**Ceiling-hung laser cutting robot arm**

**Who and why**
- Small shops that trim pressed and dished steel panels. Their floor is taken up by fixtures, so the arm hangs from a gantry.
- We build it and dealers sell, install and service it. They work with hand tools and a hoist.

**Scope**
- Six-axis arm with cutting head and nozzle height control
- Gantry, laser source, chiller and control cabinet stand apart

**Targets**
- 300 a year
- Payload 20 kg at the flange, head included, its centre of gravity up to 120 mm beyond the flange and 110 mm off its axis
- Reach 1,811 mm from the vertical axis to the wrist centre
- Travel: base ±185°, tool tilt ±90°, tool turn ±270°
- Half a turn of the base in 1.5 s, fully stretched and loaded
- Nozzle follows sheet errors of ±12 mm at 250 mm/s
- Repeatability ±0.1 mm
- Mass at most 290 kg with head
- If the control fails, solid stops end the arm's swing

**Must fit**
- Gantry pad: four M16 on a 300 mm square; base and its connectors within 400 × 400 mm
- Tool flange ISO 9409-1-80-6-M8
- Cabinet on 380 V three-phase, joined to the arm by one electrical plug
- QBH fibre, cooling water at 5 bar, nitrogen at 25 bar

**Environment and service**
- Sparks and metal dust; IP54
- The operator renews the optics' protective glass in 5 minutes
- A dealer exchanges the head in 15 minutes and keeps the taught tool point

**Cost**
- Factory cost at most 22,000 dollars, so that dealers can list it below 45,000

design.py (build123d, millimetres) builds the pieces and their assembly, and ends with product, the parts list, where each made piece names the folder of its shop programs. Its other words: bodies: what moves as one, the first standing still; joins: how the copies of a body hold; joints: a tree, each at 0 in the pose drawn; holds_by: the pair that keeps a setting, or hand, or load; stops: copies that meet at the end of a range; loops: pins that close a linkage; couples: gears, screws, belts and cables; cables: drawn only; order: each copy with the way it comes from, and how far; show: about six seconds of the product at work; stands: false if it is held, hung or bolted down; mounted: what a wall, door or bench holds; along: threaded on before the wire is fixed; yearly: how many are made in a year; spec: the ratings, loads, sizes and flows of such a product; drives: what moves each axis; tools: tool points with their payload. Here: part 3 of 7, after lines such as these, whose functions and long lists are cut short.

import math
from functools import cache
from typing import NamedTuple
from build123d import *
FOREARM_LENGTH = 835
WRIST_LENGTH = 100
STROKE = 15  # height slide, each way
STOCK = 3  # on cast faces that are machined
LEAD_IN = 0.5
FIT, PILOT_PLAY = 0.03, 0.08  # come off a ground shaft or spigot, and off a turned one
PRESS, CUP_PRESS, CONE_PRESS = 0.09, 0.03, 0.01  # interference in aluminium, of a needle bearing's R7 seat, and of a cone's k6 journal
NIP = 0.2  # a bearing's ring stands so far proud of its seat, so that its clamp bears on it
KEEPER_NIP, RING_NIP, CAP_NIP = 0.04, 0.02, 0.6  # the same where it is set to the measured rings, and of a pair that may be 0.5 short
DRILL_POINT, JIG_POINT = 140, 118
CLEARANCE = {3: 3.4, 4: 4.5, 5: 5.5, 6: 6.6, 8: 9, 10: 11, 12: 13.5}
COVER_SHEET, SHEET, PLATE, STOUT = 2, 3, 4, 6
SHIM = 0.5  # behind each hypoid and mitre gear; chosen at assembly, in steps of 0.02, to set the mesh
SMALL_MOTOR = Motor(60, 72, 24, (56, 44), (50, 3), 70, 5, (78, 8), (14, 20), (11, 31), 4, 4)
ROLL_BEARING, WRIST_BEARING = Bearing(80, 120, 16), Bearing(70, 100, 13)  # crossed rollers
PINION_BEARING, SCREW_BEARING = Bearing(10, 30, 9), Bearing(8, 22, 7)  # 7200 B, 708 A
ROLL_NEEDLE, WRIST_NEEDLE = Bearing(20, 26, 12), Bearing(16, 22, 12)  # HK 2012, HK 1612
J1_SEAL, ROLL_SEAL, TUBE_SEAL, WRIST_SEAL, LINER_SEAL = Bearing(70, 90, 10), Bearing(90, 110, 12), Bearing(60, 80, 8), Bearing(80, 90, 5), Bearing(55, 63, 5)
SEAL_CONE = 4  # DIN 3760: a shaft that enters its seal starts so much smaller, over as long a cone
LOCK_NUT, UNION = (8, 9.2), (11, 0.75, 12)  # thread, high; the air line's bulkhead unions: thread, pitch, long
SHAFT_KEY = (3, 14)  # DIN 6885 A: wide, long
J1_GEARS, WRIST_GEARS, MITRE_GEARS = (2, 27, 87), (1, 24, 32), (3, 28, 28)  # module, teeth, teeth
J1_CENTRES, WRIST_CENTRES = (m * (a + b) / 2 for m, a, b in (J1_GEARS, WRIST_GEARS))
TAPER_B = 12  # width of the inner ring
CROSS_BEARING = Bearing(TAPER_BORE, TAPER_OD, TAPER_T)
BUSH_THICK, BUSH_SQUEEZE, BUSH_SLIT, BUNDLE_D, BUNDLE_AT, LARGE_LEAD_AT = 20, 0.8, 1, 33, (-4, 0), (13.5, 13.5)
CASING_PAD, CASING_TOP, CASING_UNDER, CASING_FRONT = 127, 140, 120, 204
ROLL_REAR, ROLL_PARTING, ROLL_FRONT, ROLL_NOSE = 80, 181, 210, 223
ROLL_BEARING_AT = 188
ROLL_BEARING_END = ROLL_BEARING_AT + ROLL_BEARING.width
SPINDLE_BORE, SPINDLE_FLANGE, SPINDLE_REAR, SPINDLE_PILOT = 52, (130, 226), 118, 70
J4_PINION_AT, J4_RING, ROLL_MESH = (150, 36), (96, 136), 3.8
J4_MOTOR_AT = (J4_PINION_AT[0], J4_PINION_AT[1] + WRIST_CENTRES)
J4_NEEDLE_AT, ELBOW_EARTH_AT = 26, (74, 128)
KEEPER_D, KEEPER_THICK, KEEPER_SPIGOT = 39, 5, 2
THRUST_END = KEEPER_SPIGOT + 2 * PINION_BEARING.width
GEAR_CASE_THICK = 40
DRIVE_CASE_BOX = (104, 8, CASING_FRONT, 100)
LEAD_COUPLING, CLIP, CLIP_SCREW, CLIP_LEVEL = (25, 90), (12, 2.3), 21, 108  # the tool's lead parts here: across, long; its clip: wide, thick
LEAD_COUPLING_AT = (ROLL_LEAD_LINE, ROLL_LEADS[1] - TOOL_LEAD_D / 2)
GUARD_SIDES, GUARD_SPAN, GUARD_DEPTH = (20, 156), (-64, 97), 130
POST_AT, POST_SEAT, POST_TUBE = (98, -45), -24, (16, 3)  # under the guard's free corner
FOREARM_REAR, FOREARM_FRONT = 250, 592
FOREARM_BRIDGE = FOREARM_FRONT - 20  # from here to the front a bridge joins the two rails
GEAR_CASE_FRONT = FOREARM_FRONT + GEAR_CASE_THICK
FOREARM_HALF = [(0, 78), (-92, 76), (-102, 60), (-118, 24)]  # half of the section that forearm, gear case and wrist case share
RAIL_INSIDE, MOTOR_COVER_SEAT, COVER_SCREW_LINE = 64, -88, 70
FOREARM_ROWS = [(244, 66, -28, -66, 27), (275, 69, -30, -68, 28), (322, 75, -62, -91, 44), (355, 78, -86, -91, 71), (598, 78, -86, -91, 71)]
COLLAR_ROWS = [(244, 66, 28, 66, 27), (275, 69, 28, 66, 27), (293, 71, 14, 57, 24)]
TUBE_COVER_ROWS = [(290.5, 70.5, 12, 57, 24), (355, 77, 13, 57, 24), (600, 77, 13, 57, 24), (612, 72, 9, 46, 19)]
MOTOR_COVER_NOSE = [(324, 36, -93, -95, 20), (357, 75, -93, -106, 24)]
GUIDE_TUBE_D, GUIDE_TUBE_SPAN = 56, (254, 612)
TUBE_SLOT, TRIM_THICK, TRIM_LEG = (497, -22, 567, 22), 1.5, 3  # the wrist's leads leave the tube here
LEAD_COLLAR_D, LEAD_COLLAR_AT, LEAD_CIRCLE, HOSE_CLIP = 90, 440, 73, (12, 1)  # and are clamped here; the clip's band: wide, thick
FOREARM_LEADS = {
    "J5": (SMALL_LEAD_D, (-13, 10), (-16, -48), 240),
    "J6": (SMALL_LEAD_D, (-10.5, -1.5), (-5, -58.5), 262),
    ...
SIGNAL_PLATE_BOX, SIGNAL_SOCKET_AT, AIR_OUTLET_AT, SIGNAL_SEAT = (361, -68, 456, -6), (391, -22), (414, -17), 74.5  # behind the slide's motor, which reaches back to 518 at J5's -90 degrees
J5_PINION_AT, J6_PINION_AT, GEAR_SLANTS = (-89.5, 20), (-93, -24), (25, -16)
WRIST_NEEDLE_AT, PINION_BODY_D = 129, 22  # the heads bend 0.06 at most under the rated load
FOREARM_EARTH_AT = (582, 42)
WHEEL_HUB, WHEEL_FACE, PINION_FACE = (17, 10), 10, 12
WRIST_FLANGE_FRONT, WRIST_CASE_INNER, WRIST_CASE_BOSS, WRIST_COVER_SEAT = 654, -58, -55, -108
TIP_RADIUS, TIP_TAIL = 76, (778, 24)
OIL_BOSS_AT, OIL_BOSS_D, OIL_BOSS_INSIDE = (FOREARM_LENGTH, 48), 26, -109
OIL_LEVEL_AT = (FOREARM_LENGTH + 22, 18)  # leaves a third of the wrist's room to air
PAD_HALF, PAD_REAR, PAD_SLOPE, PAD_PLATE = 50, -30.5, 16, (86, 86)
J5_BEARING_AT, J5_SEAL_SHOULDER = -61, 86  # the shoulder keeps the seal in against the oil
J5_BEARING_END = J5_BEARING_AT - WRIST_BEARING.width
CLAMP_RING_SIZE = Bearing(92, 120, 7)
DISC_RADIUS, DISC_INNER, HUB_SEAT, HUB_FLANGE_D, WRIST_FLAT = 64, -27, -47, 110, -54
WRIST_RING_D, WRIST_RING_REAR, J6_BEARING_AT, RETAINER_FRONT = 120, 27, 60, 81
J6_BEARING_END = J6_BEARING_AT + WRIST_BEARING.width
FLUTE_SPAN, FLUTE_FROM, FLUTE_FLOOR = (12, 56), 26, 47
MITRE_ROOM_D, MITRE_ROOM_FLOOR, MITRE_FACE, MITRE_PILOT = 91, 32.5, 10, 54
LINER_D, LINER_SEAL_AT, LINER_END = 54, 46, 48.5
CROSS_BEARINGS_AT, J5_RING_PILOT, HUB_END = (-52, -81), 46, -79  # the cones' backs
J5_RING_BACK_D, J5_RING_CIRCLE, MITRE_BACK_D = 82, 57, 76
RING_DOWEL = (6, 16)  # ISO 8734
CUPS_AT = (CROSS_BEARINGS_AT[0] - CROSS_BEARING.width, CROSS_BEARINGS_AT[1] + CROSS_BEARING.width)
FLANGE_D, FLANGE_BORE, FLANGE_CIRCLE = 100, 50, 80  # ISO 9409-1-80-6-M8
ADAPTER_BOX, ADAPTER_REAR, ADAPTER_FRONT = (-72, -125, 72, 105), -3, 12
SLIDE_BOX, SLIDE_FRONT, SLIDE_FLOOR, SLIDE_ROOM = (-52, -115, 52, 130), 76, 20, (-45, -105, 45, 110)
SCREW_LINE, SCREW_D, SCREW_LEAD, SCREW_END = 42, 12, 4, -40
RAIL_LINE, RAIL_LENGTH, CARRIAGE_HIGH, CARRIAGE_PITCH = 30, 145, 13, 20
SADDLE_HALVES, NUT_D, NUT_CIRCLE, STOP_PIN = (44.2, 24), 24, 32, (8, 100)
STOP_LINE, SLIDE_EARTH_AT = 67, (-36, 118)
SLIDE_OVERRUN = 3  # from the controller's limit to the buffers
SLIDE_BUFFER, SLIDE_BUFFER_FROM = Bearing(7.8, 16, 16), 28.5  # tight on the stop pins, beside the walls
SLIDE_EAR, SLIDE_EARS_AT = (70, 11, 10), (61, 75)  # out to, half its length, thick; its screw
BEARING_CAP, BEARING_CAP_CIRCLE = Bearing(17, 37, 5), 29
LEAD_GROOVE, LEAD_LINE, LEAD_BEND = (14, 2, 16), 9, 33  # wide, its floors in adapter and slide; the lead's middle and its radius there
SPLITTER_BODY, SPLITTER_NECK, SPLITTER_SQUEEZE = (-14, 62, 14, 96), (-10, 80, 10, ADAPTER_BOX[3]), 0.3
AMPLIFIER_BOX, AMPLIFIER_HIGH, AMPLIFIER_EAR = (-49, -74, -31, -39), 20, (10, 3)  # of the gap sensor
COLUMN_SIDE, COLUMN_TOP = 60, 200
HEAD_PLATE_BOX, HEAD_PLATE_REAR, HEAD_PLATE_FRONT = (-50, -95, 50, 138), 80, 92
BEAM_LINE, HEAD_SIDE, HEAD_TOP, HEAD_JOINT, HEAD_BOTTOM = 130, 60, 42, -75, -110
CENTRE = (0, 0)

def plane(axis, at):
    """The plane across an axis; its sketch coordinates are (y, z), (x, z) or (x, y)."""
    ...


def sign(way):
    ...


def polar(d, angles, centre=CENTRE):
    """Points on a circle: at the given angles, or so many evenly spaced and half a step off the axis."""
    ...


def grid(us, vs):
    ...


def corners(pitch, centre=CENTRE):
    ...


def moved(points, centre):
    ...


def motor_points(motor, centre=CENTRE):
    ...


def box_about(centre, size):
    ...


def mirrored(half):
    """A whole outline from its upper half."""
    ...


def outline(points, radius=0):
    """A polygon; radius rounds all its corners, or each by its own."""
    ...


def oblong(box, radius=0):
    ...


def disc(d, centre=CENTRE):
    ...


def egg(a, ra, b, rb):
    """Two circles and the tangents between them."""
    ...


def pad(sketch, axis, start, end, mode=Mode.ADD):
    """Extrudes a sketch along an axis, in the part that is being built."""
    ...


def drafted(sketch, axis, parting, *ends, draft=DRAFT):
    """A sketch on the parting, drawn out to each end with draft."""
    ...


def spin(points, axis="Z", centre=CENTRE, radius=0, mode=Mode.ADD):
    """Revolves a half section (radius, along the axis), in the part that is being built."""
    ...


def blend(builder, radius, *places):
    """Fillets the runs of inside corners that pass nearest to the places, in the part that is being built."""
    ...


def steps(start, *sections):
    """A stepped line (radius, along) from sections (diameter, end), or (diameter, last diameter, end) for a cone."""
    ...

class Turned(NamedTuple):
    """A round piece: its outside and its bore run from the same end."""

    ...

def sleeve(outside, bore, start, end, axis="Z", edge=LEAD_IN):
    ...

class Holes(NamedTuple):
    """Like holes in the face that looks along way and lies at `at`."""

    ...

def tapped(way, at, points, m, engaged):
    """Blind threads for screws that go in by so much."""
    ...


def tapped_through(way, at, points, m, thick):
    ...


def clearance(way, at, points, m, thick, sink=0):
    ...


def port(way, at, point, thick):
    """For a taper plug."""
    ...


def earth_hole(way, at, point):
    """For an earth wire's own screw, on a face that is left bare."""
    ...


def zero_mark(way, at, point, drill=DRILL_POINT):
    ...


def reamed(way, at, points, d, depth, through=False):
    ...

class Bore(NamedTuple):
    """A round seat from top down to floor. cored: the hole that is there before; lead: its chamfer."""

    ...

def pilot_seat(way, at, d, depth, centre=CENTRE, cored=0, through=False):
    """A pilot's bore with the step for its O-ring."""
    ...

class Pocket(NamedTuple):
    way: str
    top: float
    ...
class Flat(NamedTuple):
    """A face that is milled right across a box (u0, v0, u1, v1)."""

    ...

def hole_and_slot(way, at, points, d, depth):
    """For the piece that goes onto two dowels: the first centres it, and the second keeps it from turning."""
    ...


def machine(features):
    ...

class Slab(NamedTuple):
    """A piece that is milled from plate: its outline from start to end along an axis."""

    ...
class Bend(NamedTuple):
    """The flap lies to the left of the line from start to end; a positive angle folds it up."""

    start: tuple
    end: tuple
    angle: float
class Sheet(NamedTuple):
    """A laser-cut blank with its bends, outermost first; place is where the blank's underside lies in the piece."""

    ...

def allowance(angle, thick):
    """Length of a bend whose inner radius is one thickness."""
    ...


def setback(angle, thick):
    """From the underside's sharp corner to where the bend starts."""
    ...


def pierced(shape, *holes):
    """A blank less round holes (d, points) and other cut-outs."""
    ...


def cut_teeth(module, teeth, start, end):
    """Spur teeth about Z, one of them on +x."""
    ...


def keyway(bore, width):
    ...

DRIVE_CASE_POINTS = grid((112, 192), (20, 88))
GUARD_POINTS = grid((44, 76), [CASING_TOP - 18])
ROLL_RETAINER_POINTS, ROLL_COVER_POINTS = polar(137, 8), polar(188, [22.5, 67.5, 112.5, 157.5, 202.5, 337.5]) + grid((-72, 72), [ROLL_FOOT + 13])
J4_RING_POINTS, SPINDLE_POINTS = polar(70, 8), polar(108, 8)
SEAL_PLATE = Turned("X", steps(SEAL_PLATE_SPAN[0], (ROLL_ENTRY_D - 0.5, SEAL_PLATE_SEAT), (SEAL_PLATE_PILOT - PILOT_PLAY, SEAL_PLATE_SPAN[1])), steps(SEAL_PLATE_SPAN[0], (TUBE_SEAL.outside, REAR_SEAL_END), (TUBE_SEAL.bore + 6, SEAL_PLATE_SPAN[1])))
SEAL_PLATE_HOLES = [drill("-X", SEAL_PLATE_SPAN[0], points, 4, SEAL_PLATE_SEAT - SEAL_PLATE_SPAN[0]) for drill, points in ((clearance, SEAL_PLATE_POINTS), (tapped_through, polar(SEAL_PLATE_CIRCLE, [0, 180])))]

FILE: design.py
def make_seal_plate():
    with BuildPart() as plate:
        SEAL_PLATE.turn()
        machine(SEAL_PLATE_HOLES)
    return plate.part


ROLL_RETAINER = Turned(
    "X",
    steps(ROLL_BEARING_END, (ROLL_BEARING.outside - PILOT_PLAY, ROLL_FRONT), (172, 162, ROLL_NOSE)),
    steps(ROLL_BEARING_END, (103, ROLL_NOSE - ROLL_SEAL.width), (ROLL_SEAL.outside, ROLL_NOSE)),
)
ROLL_RETAINER_CUTS = [tapped_through("+X", ROLL_NOSE, ROLL_RETAINER_POINTS, 6, ROLL_NOSE - ROLL_FRONT), zero_mark("+X", ROLL_NOSE, (0, SPINDLE_FLANGE[0] / 2 + 4))]


def make_roll_retainer():
    with BuildPart() as retainer:
        ROLL_RETAINER.turn()
        machine(ROLL_RETAINER_CUTS)
    return retainer.part


SPINDLE_SHOULDER = ROLL_BEARING_AT + NIP
SPINDLE = Turned(
    "X",
    steps(SPINDLE_REAR, (TUBE_SEAL.bore - SEAL_CONE, TUBE_SEAL.bore, SPINDLE_REAR + SEAL_CONE), (TUBE_SEAL.bore, SPINDLE_SHOULDER), (ROLL_BEARING.bore, ROLL_BEARING_END), (ROLL_SEAL.bore, SPINDLE_FLANGE[1]), (SPINDLE_FLANGE[0], FOREARM_REAR), (SPINDLE_PILOT - FIT, GUIDE_TUBE_SPAN[0])),
    steps(SPINDLE_REAR, (SPINDLE_BORE, GUIDE_TUBE_SPAN[0])),
)

SPINDLE_HOLES = [clearance("-X", SPINDLE_FLANGE[1], SPINDLE_POINTS, 8, FOREARM_REAR - SPINDLE_FLANGE[1], 9), tapped("-X", SPINDLE_SHOULDER, J4_RING_POINTS, 5, 10), zero_mark("+Z", SPINDLE_FLANGE[0] / 2, (SPINDLE_FLANGE[1] + 4, 0))]


def make_spindle():
    with BuildPart() as spindle:
        SPINDLE.turn()
        machine(SPINDLE_HOLES)
    return spindle.part


def gear_seats(way, motor_face, motors, shafts):
    """A gear case's motor seats, and on its other side the rooms for pinion, keeper, wheel and nut."""
    other, far = ("+" if way[0] == "-" else "-") + way[1], motor_face - sign(way) * GEAR_CASE_THICK
    return [
        *[bore for at in motors for bore in pilot_seat(way, motor_face, SMALL_MOTOR.pilot[0], 4, at)],
        tapped(way, motor_face, [p for at in motors for p in motor_points(SMALL_MOTOR, at)], 5, 8),
        *[Bore(other, far, motor_face - sign(way) * 4, 30, at, through=True) for at in motors],
        *[Bore(other, far, far + sign(way) * KEEPER_THICK, KEEPER_D, at, lead=LEAD_IN) for at in shafts],
        *[Bore(other, far + sign(way) * top, far + sign(way) * floor, d, at) for at in shafts for top, floor, d in ((KEEPER_THICK, 19, 35), (19, 29, 17))],
    ]


DRIVE_CASE_UNDER = CASING_TOP - GEAR_CASE_THICK
DRIVE_CASE_HOLES = clearance("-Z", DRIVE_CASE_UNDER, DRIVE_CASE_POINTS, 6, GEAR_CASE_THICK)
DRIVE_CASE_PORT = port("-Z", DRIVE_CASE_UNDER, (J4_PINION_AT[0], J4_PINION_AT[1] - 13), 21)  # fills J4
ELBOW_EARTH = earth_hole("-X", DRIVE_CASE_BOX[0], ELBOW_EARTH_AT)
CLIP_TAP = tapped("-X", DRIVE_CASE_BOX[0], [(LEAD_COUPLING_AT[1] + CLIP_SCREW, CLIP_LEVEL)], 5, 9)


def drive_case():
    return Slab(oblong(DRIVE_CASE_BOX, 10), "Z", DRIVE_CASE_UNDER, CASING_TOP)


def drive_case_cuts():
    return [*gear_seats("-Z", DRIVE_CASE_UNDER, [J4_MOTOR_AT], [J4_PINION_AT]), DRIVE_CASE_HOLES, DRIVE_CASE_PORT, ELBOW_EARTH, CLIP_TAP, tapped("+X", CASING_FRONT, GUARD_POINTS, 5, 9)]


def make_drive_case():
    with BuildPart() as case:
        drive_case().pad()
        machine(drive_case_cuts())
    return case.part


def guard():
    """Shields the J4 motor. The blank's x runs along Y and its y against Z."""
    lose = lambda angle: setback(angle, SHEET) - allowance(angle, SHEET) / 2
    inner, outer, bottom, top = GUARD_SIDES[0] + lose(45), GUARD_SIDES[1] - lose(90), -GUARD_SPAN[0] - lose(90), -GUARD_SPAN[1]
    leg, tab, short = GUARD_DEPTH - lose(90), -CASING_TOP + 4, 2 * SHEET
    post = (outer + CASING_FRONT + SHEET - POST_AT[0] - lose(90), -POST_AT[1])
    points = [
        (inner + 8, tab), (DRIVE_CASE_BOX[3], tab), (DRIVE_CASE_BOX[3] + 10, top), (outer + leg, top), (outer + leg, bottom - short), (outer - short, bottom - short),
        (outer - short, bottom + leg), (inner + short, bottom + leg), (inner + short, bottom - short), (inner - 38, bottom - short), (inner - 16, -43), (inner + 8, -43),
    ]
    blank = pierced(outline(points, [5, 5, 5, 8, 8, 1.5, 8, 8, 1.5, 4, 4, 1.5]), (CLEARANCE[5], [(y, -z) for y, z in GUARD_POINTS]), (CLEARANCE[8], [post]))
    bends = [Bend((inner, -43), (inner, bottom - short), 45), Bend((outer, bottom - short), (outer, top), 90), Bend((inner + short, bottom), (outer - short, bottom), 90)]
    return Sheet(blank, SHEET, Plane((CASING_FRONT + SHEET, 0, 0), x_dir=(0, 1, 0), z_dir=(-1, 0, 0)), bends)


def make_guard():
    with BuildPart() as part:
        guard().fold()
    return part.part


POST_LONG = GUARD_SIDES[1] - SHEET - POST_SEAT


def make_guard_post():
    with BuildPart() as post:
        sleeve(POST_TUBE[0], POST_TUBE[0] - 2 * POST_TUBE[1], 0, POST_LONG, edge=0).turn()
    return post.part


WRIST_PINION = sleeve(WRIST_GEARS[0] * (WRIST_GEARS[1] + 2), SMALL_MOTOR.shaft[0], 0, PINION_FACE, edge=0.3)
WHEEL_LONG = WHEEL_HUB[1] + WHEEL_FACE
WHEEL_AT = KEEPER_SPIGOT - WHEEL_LONG
WRIST_WHEEL = Turned("Z", steps(0, (WRIST_GEARS[0] * (WRIST_GEARS[2] + 2), WHEEL_FACE), (WHEEL_HUB[0], WHEEL_LONG)), steps(0, (PINION_BEARING.bore, WHEEL_LONG)), 0.3)


def make_wrist_pinion():
    with BuildPart() as pinion:
        WRIST_PINION.turn()
        cut_teeth(*WRIST_GEARS[:2], 0, PINION_FACE)
        pad(keyway(SMALL_MOTOR.shaft[0], SMALL_MOTOR.key), "Z", 0, PINION_FACE, Mode.SUBTRACT)
    return pinion.part


def make_wrist_wheel():
    with BuildPart() as wheel:
        WRIST_WHEEL.turn()
        cut_teeth(WRIST_GEARS[0], WRIST_GEARS[2], 0, WHEEL_FACE)
        pad(keyway(PINION_BEARING.bore, SHAFT_KEY[0]), "Z", 0, WHEEL_LONG, Mode.SUBTRACT)
    return wheel.part


# It takes the pinion's thrust, 2.2 kN at the wrist's rated load, and centres the gear case on the shaft. Its shim is chosen to the measured outer rings, so that the case's screws nip them
KEEPER_SHIM_AT = KEEPER_SPIGOT + KEEPER_NIP - SHIM
KEEPER = Turned("Z", steps(-KEEPER_THICK, (KEEPER_D - PILOT_PLAY, -NIP), (PINION_BEARING.outside - PILOT_PLAY, KEEPER_SHIM_AT)), steps(-KEEPER_THICK, (22, KEEPER_SHIM_AT)), 0.3)


def make_bearing_keeper():
    with BuildPart() as keeper:
        KEEPER.turn()
    return keeper.part


# ================================================================ forearm
SIDES = (-COVER_SCREW_LINE, COVER_SCREW_LINE)
TUBE_COVER_POINTS, MOTOR_COVER_POINTS = grid((370, 432, 484, 560), SIDES), grid((372, 440, 508, 576), SIDES) + grid([342], (-36, 36))
SIGNAL_POINTS = grid((SIGNAL_PLATE_BOX[0] + 9, SIGNAL_PLATE_BOX[2] - 20), (-60, -26))
WRIST_BOLT_POINTS, WRIST_DOWEL_POINTS, WRIST_TIE_AT = grid((-14, -42), SIDES), grid([-20], (-52, 52)), (-106, 0)
WRIST_SHAFTS_AT = [J5_PINION_AT, J6_PINION_AT]
WRIST_MOTORS_AT = [polar(2 * WRIST_CENTRES, [slant], at)[0] for slant, at in zip(GEAR_SLANTS, WRIST_SHAFTS_AT)]
FOREARM_EARTH = earth_hole("+Y", 0, FOREARM_EARTH_AT)
TUBE_COVER_HOLES = clearance("+Y", 24, TUBE_COVER_POINTS, 5, 24, 16)
MOTOR_COVER_HOLES = clearance("-Y", MOTOR_COVER_SEAT - 14, MOTOR_COVER_POINTS, 4, 14, 9)


def facets(row, base=0, lean=0.025):
    """A section across the forearm that stands on y = base: side walls with draft, two chamfers and a flat."""
    x, half, shoulder, side, flat = row
    return plane("X", x) * outline(mirrored([(base, half), (shoulder, half - lean * abs(shoulder - base)), (side, flat)]), [0, 8, 5, 5, 8, 0] if abs(side - shoulder) > 4 else 0)


@cache
def forearm_skin():
    with BuildPart() as skin:
        loft([facets(row) for row in COLLAR_ROWS], ruled=True)
        add(drafted(oblong((FOREARM_REAR - 20, -100, COLLAR_ROWS[-1][0], 100)), "Y", 0, 70), mode=Mode.INTERSECT)
        loft([facets(row) for row in FOREARM_ROWS], ruled=True)
        loft([facets((x, half, STOCK - 1, STOCK, half - 1)) for x, half, *_ in [COLLAR_ROWS[-1], *FOREARM_ROWS[2:]]], ruled=True)
        add(drafted(oblong((FOREARM_REAR - STOCK - 1.5, -100, FOREARM_FRONT + STOCK + 1.5, 100)), "Y", 0, -100, 70), mode=Mode.INTERSECT)
    return skin.part


@cache
def forearm_room():
    bay, rib = FOREARM_ROWS[3][0], 415
    with BuildPart() as room:
        loft([plane("X", 300) * oblong((-48, -40, 30, 40), 10), plane("X", bay + 6) * oblong((-78, -RAIL_INSIDE + 3, 30, RAIL_INSIDE - 3), 10)], ruled=True)
        pad(oblong((bay, -RAIL_INSIDE, FOREARM_FRONT + 40, RAIL_INSIDE), 8), "Y", -120, 30)
        pad(oblong((rib, -80, rib + 10, 80)), "Y", MOTOR_COVER_SEAT + 4, -42, Mode.SUBTRACT)
        pad(oblong((FOREARM_BRIDGE, -80, FOREARM_FRONT + STOCK + 5, 80)), "Y", -33, STOCK + 2, Mode.SUBTRACT)
        pad(disc(GUIDE_TUBE_D - 2 * STOCK), "X", FOREARM_REAR - 35, FOREARM_FRONT + 40)
    return room.part


def forearm_cuts():
    return [
        Pocket("+Y", 62, 0, oblong((TUBE_COVER_ROWS[0][0] - 0.5, -92, FOREARM_FRONT + 20, 92), 10)),
        tapped("+Y", 0, TUBE_COVER_POINTS, 5, 8),
        FOREARM_EARTH,
        Flat("-Y", MOTOR_COVER_SEAT, (300, -82, FOREARM_FRONT + 8, 82), 4),
        tapped("-Y", MOTOR_COVER_SEAT, MOTOR_COVER_POINTS, 4, 7),
        Flat("-X", FOREARM_REAR, (-70, -70, 70, 70)),
        Bore("-X", FOREARM_REAR, GUIDE_TUBE_SPAN[0], SPINDLE_PILOT, cored=GUIDE_TUBE_D - 2 * STOCK, lead=LEAD_IN),
        Bore("-X", GUIDE_TUBE_SPAN[0], 304, GUIDE_TUBE_D, cored=GUIDE_TUBE_D - 2 * STOCK, lead=LEAD_IN, through=True),
        tapped("-X", FOREARM_REAR, SPINDLE_POINTS, 8, 15),
        Flat("+X", FOREARM_FRONT, (-94, -82, 6, 82)),
        Bore("+X", FOREARM_FRONT, FOREARM_FRONT - 22, GUIDE_TUBE_D + 0.5, cored=GUIDE_TUBE_D - 2 * STOCK, through=True),
        tapped("+X", FOREARM_FRONT, WRIST_BOLT_POINTS, 6, 13),
        reamed("+X", FOREARM_FRONT, WRIST_DOWEL_POINTS, 6, 10),
        Pocket("+Z", 79, SIGNAL_SEAT, oblong((SIGNAL_PLATE_BOX[0] - 1, SIGNAL_PLATE_BOX[1] - 1, SIGNAL_PLATE_BOX[2] + 1, SIGNAL_PLATE_BOX[3] + 1), 7)),
        tapped_through("+Z", SIGNAL_SEAT, SIGNAL_POINTS, 4, SIGNAL_SEAT - RAIL_INSIDE),
        Holes("+Z", SIGNAL_SEAT, [SIGNAL_SOCKET_AT], 24, SIGNAL_SEAT - RAIL_INSIDE),
        Holes("+Z", SIGNAL_SEAT, [AIR_OUTLET_AT], 18, SIGNAL_SEAT - RAIL_INSIDE),
    ]


def make_forearm():
    with BuildPart() as forearm:
        add(forearm_skin())
        add(forearm_room(), mode=Mode.SUBTRACT)
        machine(forearm_cuts())
    return forearm.part


GUIDE_TUBE = sleeve(GUIDE_TUBE_D + PRESS, SPINDLE_BORE, *GUIDE_TUBE_SPAN, "X")


def tube_slot(more=0):
    x0, y0, x1, y1 = TUBE_SLOT
    return oblong((x0 - more, y0 - more, x1 + more, y1 + more), 10 + more)


def guide_tube_cuts():
    return [Pocket("-Z", -GUIDE_TUBE_D / 2 - 1, -12, tube_slot())]


def make_guide_tube():
    with BuildPart() as tube:
        GUIDE_TUBE.turn()
        machine(guide_tube_cuts())
    return tube.part


def in_collar(lead):
    return polar(LEAD_CIRCLE, FOREARM_LEADS[lead][3:])[0]


def lead_collar():
    """The forearm's clamp of the leads that J4 twists: each is pushed in through its slit, and a hose clip squeezes the collar onto them and the tube."""
    holes = [(d, [in_collar(lead)]) for lead, (d, *_) in FOREARM_LEADS.items()]
    slits = [Rot(0, 0, angle) * oblong((LEAD_CIRCLE / 2, -BUSH_SLIT / 2, LEAD_COLLAR_D, BUSH_SLIT / 2)) for *_, angle in FOREARM_LEADS.values()]
    return Sheet(pierced(disc(LEAD_COLLAR_D), (GUIDE_TUBE_D, [CENTRE]), *holes, *slits), BUSH_THICK, plane("X", LEAD_COLLAR_AT))


def make_lead_collar():
    with BuildPart() as collar:
        lead_collar().fold()
    return collar.part


@cache
def tube_cover_skin():
    with BuildPart() as skin:
        loft([facets(row, -STOCK) for row in TUBE_COVER_ROWS], ruled=True)
        add(drafted(oblong((TUBE_COVER_ROWS[0][0], -90, TUBE_COVER_ROWS[-1][0], 90)), "Y", -STOCK, 70), mode=Mode.INTERSECT)
    return skin.part


@cache
def tube_cover_room():
    rows = [(298, 58, 14, 51, 22), (355, 62, 18, 51, 22), (598, 62, 18, 51, 22), (605, 58, 14, 44, 18)]
    with BuildPart() as room:
        loft([facets(row, -25) for row in rows], ruled=True)
        pad(disc(GUIDE_TUBE_D + 3), "X", TUBE_COVER_ROWS[0][0] - 25, TUBE_COVER_ROWS[-1][0] + 25)
    return room.part


def tube_cover_cuts():
    return [Flat("-Y", 0, (TUBE_COVER_ROWS[0][0] - 3, -81, TUBE_COVER_ROWS[-1][0] + 3, 81), 4), TUBE_COVER_HOLES]


def make_tube_cover():
    with BuildPart() as cover:
        add(tube_cover_skin())
        add(tube_cover_room(), mode=Mode.SUBTRACT)
        machine(tube_cover_cuts())
    return cover.part


@cache
def motor_cover_skin():
    base, (_, edge), shoulder, crest = MOTOR_COVER_SEAT + STOCK, *FOREARM_HALF[1:]
    halves = [(x, [(base, half + 0.3), (y, half), ((2 * y + side) / 3 - 0.5, (2.2 * half + flat) / 3.2), (side, flat)]) for x, half, y, side, flat in MOTOR_COVER_NOSE]
    halves += [(x, [(base, edge + 0.3), (-93, edge), shoulder, crest]) for x in (400, FOREARM_FRONT)]
    with BuildPart() as skin:
        loft([plane("X", x) * outline(mirrored(half)) for x, half in halves], ruled=True)
        add(drafted(oblong((MOTOR_COVER_NOSE[0][0], -90, FOREARM_FRONT - 0.3, 90)), "Y", base, -125), mode=Mode.INTERSECT)
    return skin.part


@cache
def motor_cover_room():
    section = lambda x, half: plane("X", x) * outline(mirrored([(-65, RAIL_INSIDE + 0.6), *half]))
    full = [(-90, RAIL_INSIDE), (-98, 57), (-113.5, 21)]
    with BuildPart() as room:
        loft([section(362, [(-89, RAIL_INSIDE), (-92, 54), (-101, 21)]), section(402, full), section(FOREARM_FRONT + 25, full)], ruled=True)
    return room.part


def motor_cover_cuts():
    return [Flat("+Y", MOTOR_COVER_SEAT, (MOTOR_COVER_NOSE[0][0] - 3, -80, FOREARM_FRONT + 3, 80), 4), MOTOR_COVER_HOLES]


def make_motor_cover():
    with BuildPart() as cover:
        add(motor_cover_skin())
        add(motor_cover_room(), mode=Mode.SUBTRACT)
        machine(motor_cover_cuts())
    return cover.part


def signal_plate():
    return Sheet(pierced(oblong(SIGNAL_PLATE_BOX, 6), (CLEARANCE[4], SIGNAL_POINTS), (16.2, [SIGNAL_SOCKET_AT]), (UNION[0] + 0.4, [AIR_OUTLET_AT])), SHEET, plane("Z", SIGNAL_SEAT))


def make_signal_plate():
    with BuildPart() as plate:
        signal_plate().fold()
    return plate.part


WRIST_TIE_HOLE = clearance("-X", FOREARM_FRONT, [WRIST_TIE_AT], 8, GEAR_CASE_THICK)
GEAR_CASE_PORT = port("+Z", FOREARM_HALF[0][1] - 1, (GEAR_CASE_FRONT - 13, -56), 37)  # fills the wrist


def gear_case():
    return Slab(pierced(outline(mirrored(FOREARM_HALF), [2, 8, 8, 5, 5, 8, 8, 2]), (GUIDE_TUBE_D + 0.5, [CENTRE])), "X", FOREARM_FRONT, GEAR_CASE_FRONT)


def gear_case_cuts():
    return [
        *gear_seats("-X", FOREARM_FRONT, WRIST_MOTORS_AT, WRIST_SHAFTS_AT),
        WRIST_TIE_HOLE,
        GEAR_CASE_PORT,
        clearance("+X", GEAR_CASE_FRONT, WRIST_BOLT_POINTS, 6, GEAR_CASE_THICK),
        *hole_and_slot("-X", FOREARM_FRONT, WRIST_DOWEL_POINTS, 6, 10),
    ]


def make_gear_case():
    with BuildPart() as case:
        gear_case().pad()
        machine(gear_case_cuts())
    return case.part


# ================================================================ wrist
J5_AT = (FOREARM_LENGTH, 0)
WRIST_COVER_POINTS = [*polar(138, [-75, 0, 75], J5_AT), *polar(138, [-140, 140], J5_AT)]
CLAMP_RING_POINTS, J5_RING_POINTS = polar(110, 12), polar(J5_RING_CIRCLE, 8)
HUB_POINTS = polar(100, [50, 93, 137, 180, 223, 267, 310])
J6_RETAINER_POINTS, MITRE_POINTS = polar(110, [0, 45, 90, 135, 225, 270, 315]), polar(62, 8)
TOOL_POINTS, TOOL_DOWEL_AT = polar(FLANGE_CIRCLE, [0, 60, 120, 180, 240, 300]), polar(FLANGE_CIRCLE, [270])
WRIST_BOLT_HOLES = clearance("+X", WRIST_FLANGE_FRONT, WRIST_BOLT_POINTS, 6, WRIST_FLANGE_FRONT - GEAR_CASE_FRONT)
WRIST_COVER_HOLES = clearance("-Y", FOREARM_HALF[-1][0], WRIST_COVER_POINTS, 4, WRIST_COVER_SEAT - FOREARM_HALF[-1][0], 5)
# With the forearm level, oil goes in at the upper plug until it runs out at the lower; 40 K then raise the air above it by 0.2 bar
WRIST_COVER_PORTS = [port("-Y", FOREARM_HALF[-1][0], at, OIL_BOSS_INSIDE - FOREARM_HALF[-1][0])._replace(tapped=OIL_BOSS_INSIDE - FOREARM_HALF[-1][0]) for at in (OIL_BOSS_AT, OIL_LEVEL_AT)]
J5_SEAL_AT, RING_DOWEL_AT = J5_BEARING_AT + WRIST_SEAL.width, polar(J5_RING_CIRCLE, [0])[0]
J5_MARK_RADIUS = DISC_RADIUS + 4
PAD_FACE = Pos(WRIST_FLANGE_FRONT, PAD_REAR, 0) * Rot(0, 0, -PAD_SLOPE) * Pos(PAD_PLATE[0] / 2 + 6, 0, 0) * Rot(-90, 0, 0)
PAD_POINTS = corners((PAD_PLATE[0] - 12, PAD_PLATE[1] - 12))
PAD_TAPS = tapped("+Z", 0, PAD_POINTS, 4, 7)
WRIST_PORT = port("+Y", WRIST_RING_D / 2, (46, 0), 15)  # drains the wrist
HOUSING_MARK = zero_mark("+Z", DISC_RADIUS, (0, HUB_SEAT + 4), JIG_POINT)


def tip_outline(more=0):
    return egg(J5_AT, TIP_RADIUS + more, (TIP_TAIL[0], 0), TIP_TAIL[1] + more)


@cache
def wrist_case_skin():
    rear, half, (_, shoulder, side, crest) = GEAR_CASE_FRONT - STOCK - 2, TIP_RADIUS + 0.8, FOREARM_HALF
    section = lambda x, *roof: plane("X", x) * outline(mirrored([(WRIST_CASE_INNER, half), shoulder, *roof]), [0, 8, 8, 5, 5, 8, 8, 0])
    low = (side[0] + 3, side[1]), (WRIST_COVER_SEAT - 2, crest[1])
    with BuildPart() as skin:
        loft([section(rear, side, crest), section(760, side, crest), section(800, *low), section(FOREARM_LENGTH - 3, *low)], ruled=True)
        add(drafted(oblong((rear, -100, FOREARM_LENGTH + 100, 100)), "Y", WRIST_CASE_INNER, -125), mode=Mode.INTERSECT)
        add(drafted(tip_outline(0.6), "Y", WRIST_CASE_INNER, WRIST_COVER_SEAT - STOCK))
        add(drafted(oblong((rear, -half, WRIST_FLANGE_FRONT + STOCK, half), 3), "Y", WRIST_CASE_INNER, -3))  # flange
        add(drafted(disc(112, J5_AT), "Y", WRIST_CASE_INNER, WRIST_CASE_BOSS + STOCK, draft=10))
        wedge = drafted(oblong((WRIST_FLANGE_FRONT - 4, -PAD_HALF, 770, PAD_HALF), 3), "Y", WRIST_CASE_INNER, PAD_REAR + 4, draft=2)
        add(wedge.split(Plane(PAD_FACE), Keep.BOTTOM))
        pad(disc(GUIDE_TUBE_D + 1), "X", rear - 1, WRIST_FLANGE_FRONT + STOCK + 1, Mode.SUBTRACT)
    return skin.part


@cache
def wrist_case_room():
    with BuildPart() as room:
        line = steps(-25, (J5_SEAL_SHOULDER - 2 * STOCK, J5_BEARING_END - STOCK), (116, -135))
        spin([(0, -25), *line, (0, -135)], "Y", J5_AT)
        pad(oblong((672, -29, 730, 29), 8), "Y", -70, -10)  # behind the pad plate
    return room.part


def wrist_case_cuts():
    shoulder, floor, cored = GEAR_CASE_FRONT + THRUST_END, J5_BEARING_END + NIP, J5_SEAL_SHOULDER - 2 * STOCK
    cup_end = WRIST_NEEDLE_AT + WRIST_NEEDLE.width - THRUST_END
    return [
        Pocket("-Y", FOREARM_HALF[-1][0] - 1, WRIST_COVER_SEAT, tip_outline(1.5)),
        Bore("-Y", WRIST_COVER_SEAT, floor, 122, J5_AT, cored),
        Bore("-Y", floor, J5_BEARING_AT, WRIST_BEARING.outside, J5_AT, cored, LEAD_IN),
        Bore("-Y", J5_BEARING_AT, J5_SEAL_AT, WRIST_SEAL.outside, J5_AT, cored, LEAD_IN),
        Bore("-Y", J5_SEAL_AT, WRIST_CASE_BOSS + STOCK, J5_SEAL_SHOULDER, J5_AT, cored, through=True),
        tapped("-Y", WRIST_COVER_SEAT, WRIST_COVER_POINTS, 4, 7),
        tapped("-Y", floor, moved(CLAMP_RING_POINTS, J5_AT), 4, 9),
        Bore("+Y", WRIST_CASE_BOSS + STOCK, WRIST_CASE_BOSS, 116, J5_AT, J5_SEAL_SHOULDER),
        zero_mark("+Y", WRIST_CASE_INNER, (FOREARM_LENGTH, J5_MARK_RADIUS)),
        *[Pocket("+Y", -2, WRIST_CASE_INNER + 4, oblong(box_about((WRIST_FLANGE_FRONT + 12, s * 76), (24, 44)), 9.5)) for s in (-1, 1)],
        Flat("-X", GEAR_CASE_FRONT, (-122, -81, 1, 81)),
        *[Bore("-X", GEAR_CASE_FRONT, shoulder, PINION_BEARING.outside, at, lead=LEAD_IN) for at in WRIST_SHAFTS_AT],
        Holes("-X", shoulder, WRIST_SHAFTS_AT, PINION_BODY_D + 2, WRIST_NEEDLE_AT - THRUST_END - 1, False),
        Holes("-X", shoulder, WRIST_SHAFTS_AT, WRIST_NEEDLE.outside - 0.5, cup_end + LEAD_IN, False),
        reamed("-X", shoulder, WRIST_SHAFTS_AT, WRIST_NEEDLE.outside - CUP_PRESS, cup_end),
        Holes("-X", shoulder, WRIST_SHAFTS_AT, WRIST_NEEDLE.bore + 2, WRIST_NEEDLE_AT + 8),
        clearance("-X", GEAR_CASE_FRONT, WRIST_BOLT_POINTS, 6, WRIST_FLANGE_FRONT - GEAR_CASE_FRONT),
        tapped("-X", GEAR_CASE_FRONT, [WRIST_TIE_AT], 8, 15),
    ]


def make_wrist_case():
    with BuildPart() as case:
        add(wrist_case_skin())
        add(wrist_case_room(), mode=Mode.SUBTRACT)
        machine(wrist_case_cuts())
        with Locations(*[PAD_FACE * place for place in PAD_TAPS.seats()]):
            Hole(PAD_TAPS.thread / 2, PAD_TAPS.tapped)
            Hole(PAD_TAPS.d / 2, PAD_TAPS.depth)
    return case.part


def pad_plate():
    return Sheet(pierced(oblong(box_about(CENTRE, PAD_PLATE), 6), (CLEARANCE[4], PAD_POINTS)), SHEET, Plane.XY)


def make_pad_plate():
    with BuildPart() as plate:
        pad_plate().fold()
    return plate.part


@cache
def wrist_cover_skin():
    rim, crest = WRIST_COVER_SEAT - 5, FOREARM_HALF[-1][0]
    with BuildPart() as skin:
        sections = [(WRIST_COVER_SEAT + STOCK, tip_outline()), (rim, tip_outline(-0.5)), (crest, egg((FOREARM_LENGTH + 12, 0), 46, (FOREARM_LENGTH + 2, 0), 42))]
        loft([plane("Y", y) * shape for y, shape in sections], ruled=True)
        add(drafted(disc(OIL_BOSS_D, OIL_BOSS_AT), "Y", rim, crest, draft=15))
    return skin.part


@cache
def wrist_cover_room():
    with BuildPart() as room:
        spin([(0, WRIST_COVER_SEAT + STOCK + 1), (62, WRIST_COVER_SEAT + STOCK + 1), (59, WRIST_COVER_SEAT - 1), (40, -112.5), (0, -112.5)], "Y", J5_AT)
        for at in (OIL_BOSS_AT, OIL_LEVEL_AT):
            pad(disc(18, at), "Y", FOREARM_HALF[-1][0], OIL_BOSS_INSIDE, Mode.SUBTRACT)
    return room.part


def wrist_cover_cuts():
    return [Flat("+Y", WRIST_COVER_SEAT, (750, -80, FOREARM_LENGTH + 80, 80), 4), WRIST_COVER_HOLES, *WRIST_COVER_PORTS]


def make_wrist_cover():
    with BuildPart() as cover:
        add(wrist_cover_skin())
        add(wrist_cover_room(), mode=Mode.SUBTRACT)
        machine(wrist_cover_cuts())
    return cover.part


# It presses the two halves of the J5 bearing's outer ring together; its screws' heads are sunk, for the pinions pass over them
CLAMP_RING_FACE = J5_BEARING_END - CLAMP_RING_SIZE.width
CLAMP_RING = sleeve(CLAMP_RING_SIZE.outside, CLAMP_RING_SIZE.bore, CLAMP_RING_FACE, J5_BEARING_END, "Y", 0.3)
CLAMP_RING_HOLES = clearance("-Y", CLAMP_RING_FACE, CLAMP_RING_POINTS, 4, CLAMP_RING_SIZE.width, 4)


def make_clamp_ring():
    with BuildPart() as ring:
        CLAMP_RING.turn()
        machine([CLAMP_RING_HOLES])
    return ring.part

@cache
def wrist_housing_skin():
    front, r = J6_BEARING_END + STOCK + 1, WRIST_RING_D / 2
    with BuildPart() as plate:
        pad(disc(2 * DISC_RADIUS), "Y", WRIST_FLAT - 5, DISC_INNER + 5)
        add(drafted(oblong((-80, HUB_SEAT - STOCK - 1, 80, DISC_INNER)), "Z", 0, -70, 70), mode=Mode.INTERSECT)
    with BuildPart() as ring:
        pad(disc(2 * r), "X", WRIST_RING_REAR - 5, front + 5)
        add(drafted(oblong((WRIST_RING_REAR - 0.5, -80, front, 80)), "Z", 0, -70, 70), mode=Mode.INTERSECT)
    with BuildPart() as skin:
        add(plate.part)
        add(ring.part)
        add(drafted(outline([(-30, DISC_INNER - 4), (WRIST_RING_REAR + 4, DISC_INNER - 4), (WRIST_RING_REAR + 4, 6)]), "Z", 0, -44, 44))  # gusset
        blend(skin, 2, (2, DISC_INNER, -44))
    return skin.part


@cache
def wrist_housing_room():
    cored = MITRE_ROOM_D - 2 * STOCK
    with BuildPart() as room:
        spin([(0, -90), *steps(-90, (FLANGE_BORE + 1, MITRE_ROOM_FLOOR + STOCK), (cored, 105)), (0, 105)], "X", radius=[0, 0, 0, 3, 0, 0])
        pad(disc(cored), "Y", -MITRE_ROOM_FLOOR - STOCK, -80)
    return room.part


def wrist_housing_cuts():
    cored, face = MITRE_ROOM_D - 2 * STOCK, J6_BEARING_END - NIP
    return [
        Flat("-Y", WRIST_FLAT, (20, -40, J6_BEARING_END + 8, 40), 6),
        Bore("-Y", WRIST_FLAT, HUB_SEAT, HUB_FLANGE_D + 2, cored=cored),
        Bore("-Y", HUB_SEAT, -MITRE_ROOM_FLOOR, MITRE_ROOM_D, lead=LEAD_IN),
        tapped("-Y", HUB_SEAT, HUB_POINTS, 4, 9),
        Flat("+X", face, (-64, -64, 64, 64)),
        Bore("+X", face, J6_BEARING_AT, WRIST_BEARING.outside, cored=cored, lead=LEAD_IN),
        Bore("+X", J6_BEARING_AT, MITRE_ROOM_FLOOR, MITRE_ROOM_D, cored=FLANGE_BORE + 1),
        Bore("+X", MITRE_ROOM_FLOOR, WRIST_RING_REAR - 2, LINER_D, cored=FLANGE_BORE + 1, lead=LEAD_IN),
        tapped("+X", face, J6_RETAINER_POINTS, 4, 8.5),
        *[Pocket("+Y", WRIST_RING_D / 2, FLUTE_FLOOR, oblong((FLUTE_SPAN[0], s * FLUTE_FROM, FLUTE_SPAN[1], s * (FLUTE_FROM + 24)), 6.5)) for s in (-1, 1)],
        WRIST_PORT,
    ]


def make_wrist_housing():
    with BuildPart() as housing:
        add(wrist_housing_skin())
        add(wrist_housing_room(), mode=Mode.SUBTRACT)
        machine([*wrist_housing_cuts(), HOUSING_MARK])
    return housing.part


# The shoulder is ground to its own bearing's inner ring, so that the hypoid ring lies on it under its screws and stays flat; the pilot centres the ring, and a hardened dowel backs the screws' grip against J5's torque
HUB_SHOULDER = J5_BEARING_END + RING_NIP
WRIST_HUB = Turned(
    "Y",
    steps(HUB_SEAT + 2, (MITRE_ROOM_D - PILOT_PLAY, HUB_SEAT), (HUB_FLANGE_D, WRIST_FLAT), (WRIST_SEAL.bore, J5_BEARING_AT), (WRIST_BEARING.bore, HUB_SHOULDER), (J5_RING_PILOT - FIT, HUB_END)),
    steps(HUB_SEAT + 2, (83, HUB_SEAT - 2), (CROSS_BEARING.outside, CUPS_AT[0]), (34, CUPS_AT[1]), (CROSS_BEARING.outside, HUB_END)),
)
WRIST_HUB_HOLES = [clearance("-Y", WRIST_FLAT, HUB_POINTS, 4, HUB_SEAT - WRIST_FLAT, 4), tapped("-Y", HUB_SHOULDER, J5_RING_POINTS, 4, 9), reamed("-Y", HUB_SHOULDER, [RING_DOWEL_AT], RING_DOWEL[0], 11)]


def make_wrist_hub():
    with BuildPart() as hub:
        WRIST_HUB.turn()
        machine(WRIST_HUB_HOLES)
    return hub.part


# It stands between the cones, and is ground to length to set their preload
CROSS_SPACER = sleeve(23, CROSS_BEARING.bore + 0.2, 0, CROSS_BEARINGS_AT[0] - CROSS_BEARINGS_AT[1] - 2 * TAPER_B, edge=0.3)


def make_cross_spacer():
    with BuildPart() as spacer:
        CROSS_SPACER.turn()
    return spacer.part


# It closes the oil room toward the hollow bore; the seal in the mitre gear runs on it
LINER_LAND = (MITRE_ROOM_FLOOR + 2, LINER_END - SEAL_CONE)
WRIST_LINER = Turned(
    "X",
    steps(WRIST_RING_REAR - 2, (LINER_D + PRESS, MITRE_ROOM_FLOOR), (LINER_D + 4, LINER_LAND[0]), (LINER_SEAL.bore, LINER_LAND[1]), (LINER_SEAL.bore, LINER_SEAL.bore - SEAL_CONE, LINER_END)),
    steps(WRIST_RING_REAR - 2, (FLANGE_BORE, LINER_END)),
)


def make_wrist_liner():
    with BuildPart() as liner:
        WRIST_LINER.turn()
    return liner.part


J6_RETAINER_HOLES = clearance("+X", RETAINER_FRONT, J6_RETAINER_POINTS, 4, RETAINER_FRONT - J6_BEARING_END, 4.5)


def flange_retainer():
    return Slab(pierced(disc(WRIST_RING_D), oblong((-80, -60, WRIST_FLAT, 60))), "X", J6_BEARING_END, RETAINER_FRONT)


def flange_retainer_cuts():
    shoulder = RETAINER_FRONT - WRIST_SEAL.width
    return [Bore("+X", RETAINER_FRONT, shoulder, WRIST_SEAL.outside, lead=LEAD_IN), Bore("+X", shoulder, J6_BEARING_END, 87, through=True), J6_RETAINER_HOLES, zero_mark("-Y", WRIST_FLAT, (RETAINER_FRONT - 3, 0))]


def make_flange_retainer():
    with BuildPart() as retainer:
        flange_retainer().pad()
        machine(flange_retainer_cuts())
    return retainer.part


FLANGE_REAR = J6_BEARING_AT + NIP
TOOL_FLANGE = Turned("X", steps(FLANGE_REAR, (WRIST_BEARING.bore, J6_BEARING_END), (WRIST_SEAL.bore, RETAINER_FRONT + 1), (FLANGE_D - FIT, WRIST_LENGTH)), steps(FLANGE_REAR, (MITRE_PILOT, J6_BEARING_AT + 3), (FLANGE_BORE, WRIST_LENGTH)))
TOOL_FLANGE_HOLES = [clearance("+X", WRIST_LENGTH, MITRE_POINTS, 4, WRIST_LENGTH - J6_BEARING_AT, 8), tapped("+X", WRIST_LENGTH, TOOL_POINTS, 8, 9), reamed("+X", WRIST_LENGTH, TOOL_DOWEL_AT, 8, 10)]
FLANGE_MARK = zero_mark("-Y", -FLANGE_D / 2, (RETAINER_FRONT + 5, 0), JIG_POINT)


def make_tool_flange():
    with BuildPart() as flange:
        TOOL_FLANGE.turn()
        machine([*TOOL_FLANGE_HOLES, FLANGE_MARK])
    return flange.part


def gear_shim(outside, bore, points, m, *more):
    """It lies between a gear and the bearing that the gear is screwed up against."""
    return Sheet(pierced(disc(outside), (bore + 0.3, [CENTRE]), (CLEARANCE[m], points), *more), SHIM, Plane.XY)


def j4_shim():
    return gear_shim(J4_RING[0], TUBE_SEAL.bore, J4_RING_POINTS, 5)


def j5_shim():
    return gear_shim(J5_RING_BACK_D, J5_RING_PILOT, J5_RING_POINTS, 4, (CLEARANCE[RING_DOWEL[0]], [RING_DOWEL_AT]))


def mitre_shim():
    return gear_shim(MITRE_BACK_D, MITRE_PILOT, MITRE_POINTS, 4)


def make_j4_shim():
    with BuildPart() as shim:
        j4_shim().fold()
    return shim.part


def make_j5_shim():
    with BuildPart() as shim:
        j5_shim().fold()
    return shim.part


def make_mitre_shim():
    with BuildPart() as shim:
        mitre_shim().fold()
    return shim.part


# ================================================================ height slide
SCREW_AT, BEAM_AT = (SCREW_LINE, 0), (BEAM_LINE, 0)
SLIDE_POINTS, BEARING_CAP_POINTS = corners([2 * at for at in SLIDE_EARS_AT]), polar(BEARING_CAP_CIRCLE, 4)
RAIL_HOLES_AT = (-62.5, -37.5, 37.5, 62.5)
RAIL_POINTS = grid((-RAIL_LINE, RAIL_LINE), RAIL_HOLES_AT)
CARRIAGE_POINTS = [p for y in (-RAIL_LINE, RAIL_LINE) for p in corners((CARRIAGE_PITCH, CARRIAGE_PITCH), (y, 0))]
STOP_POINTS = grid([STOP_LINE], [s * (SADDLE_HALVES[1] + STROKE + SLIDE_OVERRUN + SLIDE_BUFFER.outside / 2) for s in (-1, 1)])
NUT_POINTS, SADDLE_POINTS, HEAD_POINTS = polar(NUT_CIRCLE, 4, SCREW_AT), corners((76, 37)), grid((-20, 20), (-58, 8))
SADDLE_REAR, EAR_FACE, SCREW_BEARING_TOP = SLIDE_FLOOR + CARRIAGE_HIGH, ADAPTER_FRONT + SLIDE_EAR[2], SLIDE_BOX[3] + CAP_NIP
SCREW_SHOULDER = SCREW_BEARING_TOP - 2 * SCREW_BEARING.width
SLIDE_DOWEL_POINTS, SADDLE_DOWEL_POINTS, HEAD_DOWEL_POINTS = [(-32, -92), (32, 92)], [(-27, -17), (27, 17)], grid([0], (-64, 25))  # they keep the tool point when the head comes off
SLIDE_COVER_POINTS = grid((-40, 40), (SLIDE_BOX[1] + 5, SLIDE_BOX[3] - 10))
AMPLIFIER_LINE = (AMPLIFIER_BOX[0] + AMPLIFIER_BOX[2]) / 2
AMPLIFIER_POINTS = grid([AMPLIFIER_LINE - 5], (AMPLIFIER_BOX[1] - AMPLIFIER_EAR[0] / 2, AMPLIFIER_BOX[3] + AMPLIFIER_EAR[0] / 2))
TOOL_HOLES = clearance("+X", ADAPTER_FRONT, TOOL_POINTS, 8, ADAPTER_FRONT, 5)
SLIDE_HOLES = clearance("+X", EAR_FACE, SLIDE_POINTS, 6, SLIDE_EAR[2])  # they lie in the open: slide and head come off as one, and the lead stays with the adapter
CARRIAGE_HOLES = clearance("+X", HEAD_PLATE_REAR, CARRIAGE_POINTS, 3, HEAD_PLATE_REAR - SADDLE_REAR, 40)
HEAD_PLATE_HOLES = clearance("+X", HEAD_PLATE_FRONT, SADDLE_POINTS, 5, HEAD_PLATE_FRONT - HEAD_PLATE_REAR, 6)
STOP_HOLES = reamed("+Y", SLIDE_BOX[2], STOP_POINTS, STOP_PIN[0], 2 * SLIDE_BOX[2], True)  # each stop lies in both walls
SLIDE_EARTH = earth_hole("-X", ADAPTER_FRONT, SLIDE_EARTH_AT)
COLUMN_PORT = port("-X", SCREW_LINE - COLUMN_SIDE / 2, (-8, 158), 15)  # a key reaches the coupling's clamp here
HEAD_HOLES = clearance("-X", HEAD_PLATE_REAR, HEAD_POINTS, 5, HEAD_PLATE_FRONT - HEAD_PLATE_REAR, 6)


def tool_adapter():
    return Slab(oblong(ADAPTER_BOX, 3), "X", ADAPTER_REAR, ADAPTER_FRONT)


def lead_groove(start, end):
    return oblong((-LEAD_GROOVE[0] / 2, start, LEAD_GROOVE[0] / 2, end), 6.5)


def splitter_outlines(more=0, neck=0):
    (y0, z0, y1, z1), (n0, start, n1, end) = SPLITTER_BODY, SPLITTER_NECK
    return oblong((y0 - more, z0, y1 + more, z1), 3.5), oblong((n0 - more, start, n1 + more, end + neck), 3.5)


def tool_adapter_cuts():
    """The tool's lead runs whole through the middle and up a groove. Its splitter stops the groove's end, and is gripped there between adapter and slide."""
    return [
        Bore("+X", ADAPTER_FRONT, ADAPTER_REAR, FLANGE_BORE, through=True, lead=1),
        Pocket("+X", ADAPTER_FRONT, LEAD_GROOVE[1], lead_groove(10, SPLITTER_BODY[1] + 10)),
        *[Pocket("+X", ADAPTER_FRONT, 0, shape) for shape in splitter_outlines(neck=8)],
        TOOL_HOLES,
        tapped_through("+X", ADAPTER_FRONT, SLIDE_POINTS, 6, ADAPTER_FRONT - ADAPTER_REAR),
        reamed("+X", ADAPTER_FRONT, TOOL_DOWEL_AT, 8, ADAPTER_FRONT, True),
        reamed("+X", ADAPTER_FRONT, SLIDE_DOWEL_POINTS, 6, 11),
        Bore("-X", ADAPTER_REAR, 0, FLANGE_D, cored=FLANGE_BORE, lead=LEAD_IN),
    ]


def make_tool_adapter():
    with BuildPart() as adapter:
        tool_adapter().pad()
        machine(tool_adapter_cuts())
    return adapter.part


def slide_body():
    (_, bottom, half, top), (out, ear, _) = SLIDE_BOX, SLIDE_EAR
    ears = [(y, z + s * ear) for z in (-SLIDE_EARS_AT[1], SLIDE_EARS_AT[1]) for y, s in ((half, -1), (out, -1), (out, 1), (half, 1))]
    side, radii = [(half, bottom), *ears, (half, top)], [3, *[8.5, 6, 6, 8.5] * 2, 3]
    return Slab(outline([*side, *[(-y, z) for y, z in side[::-1]]], radii * 2), "X", ADAPTER_FRONT, SLIDE_FRONT)
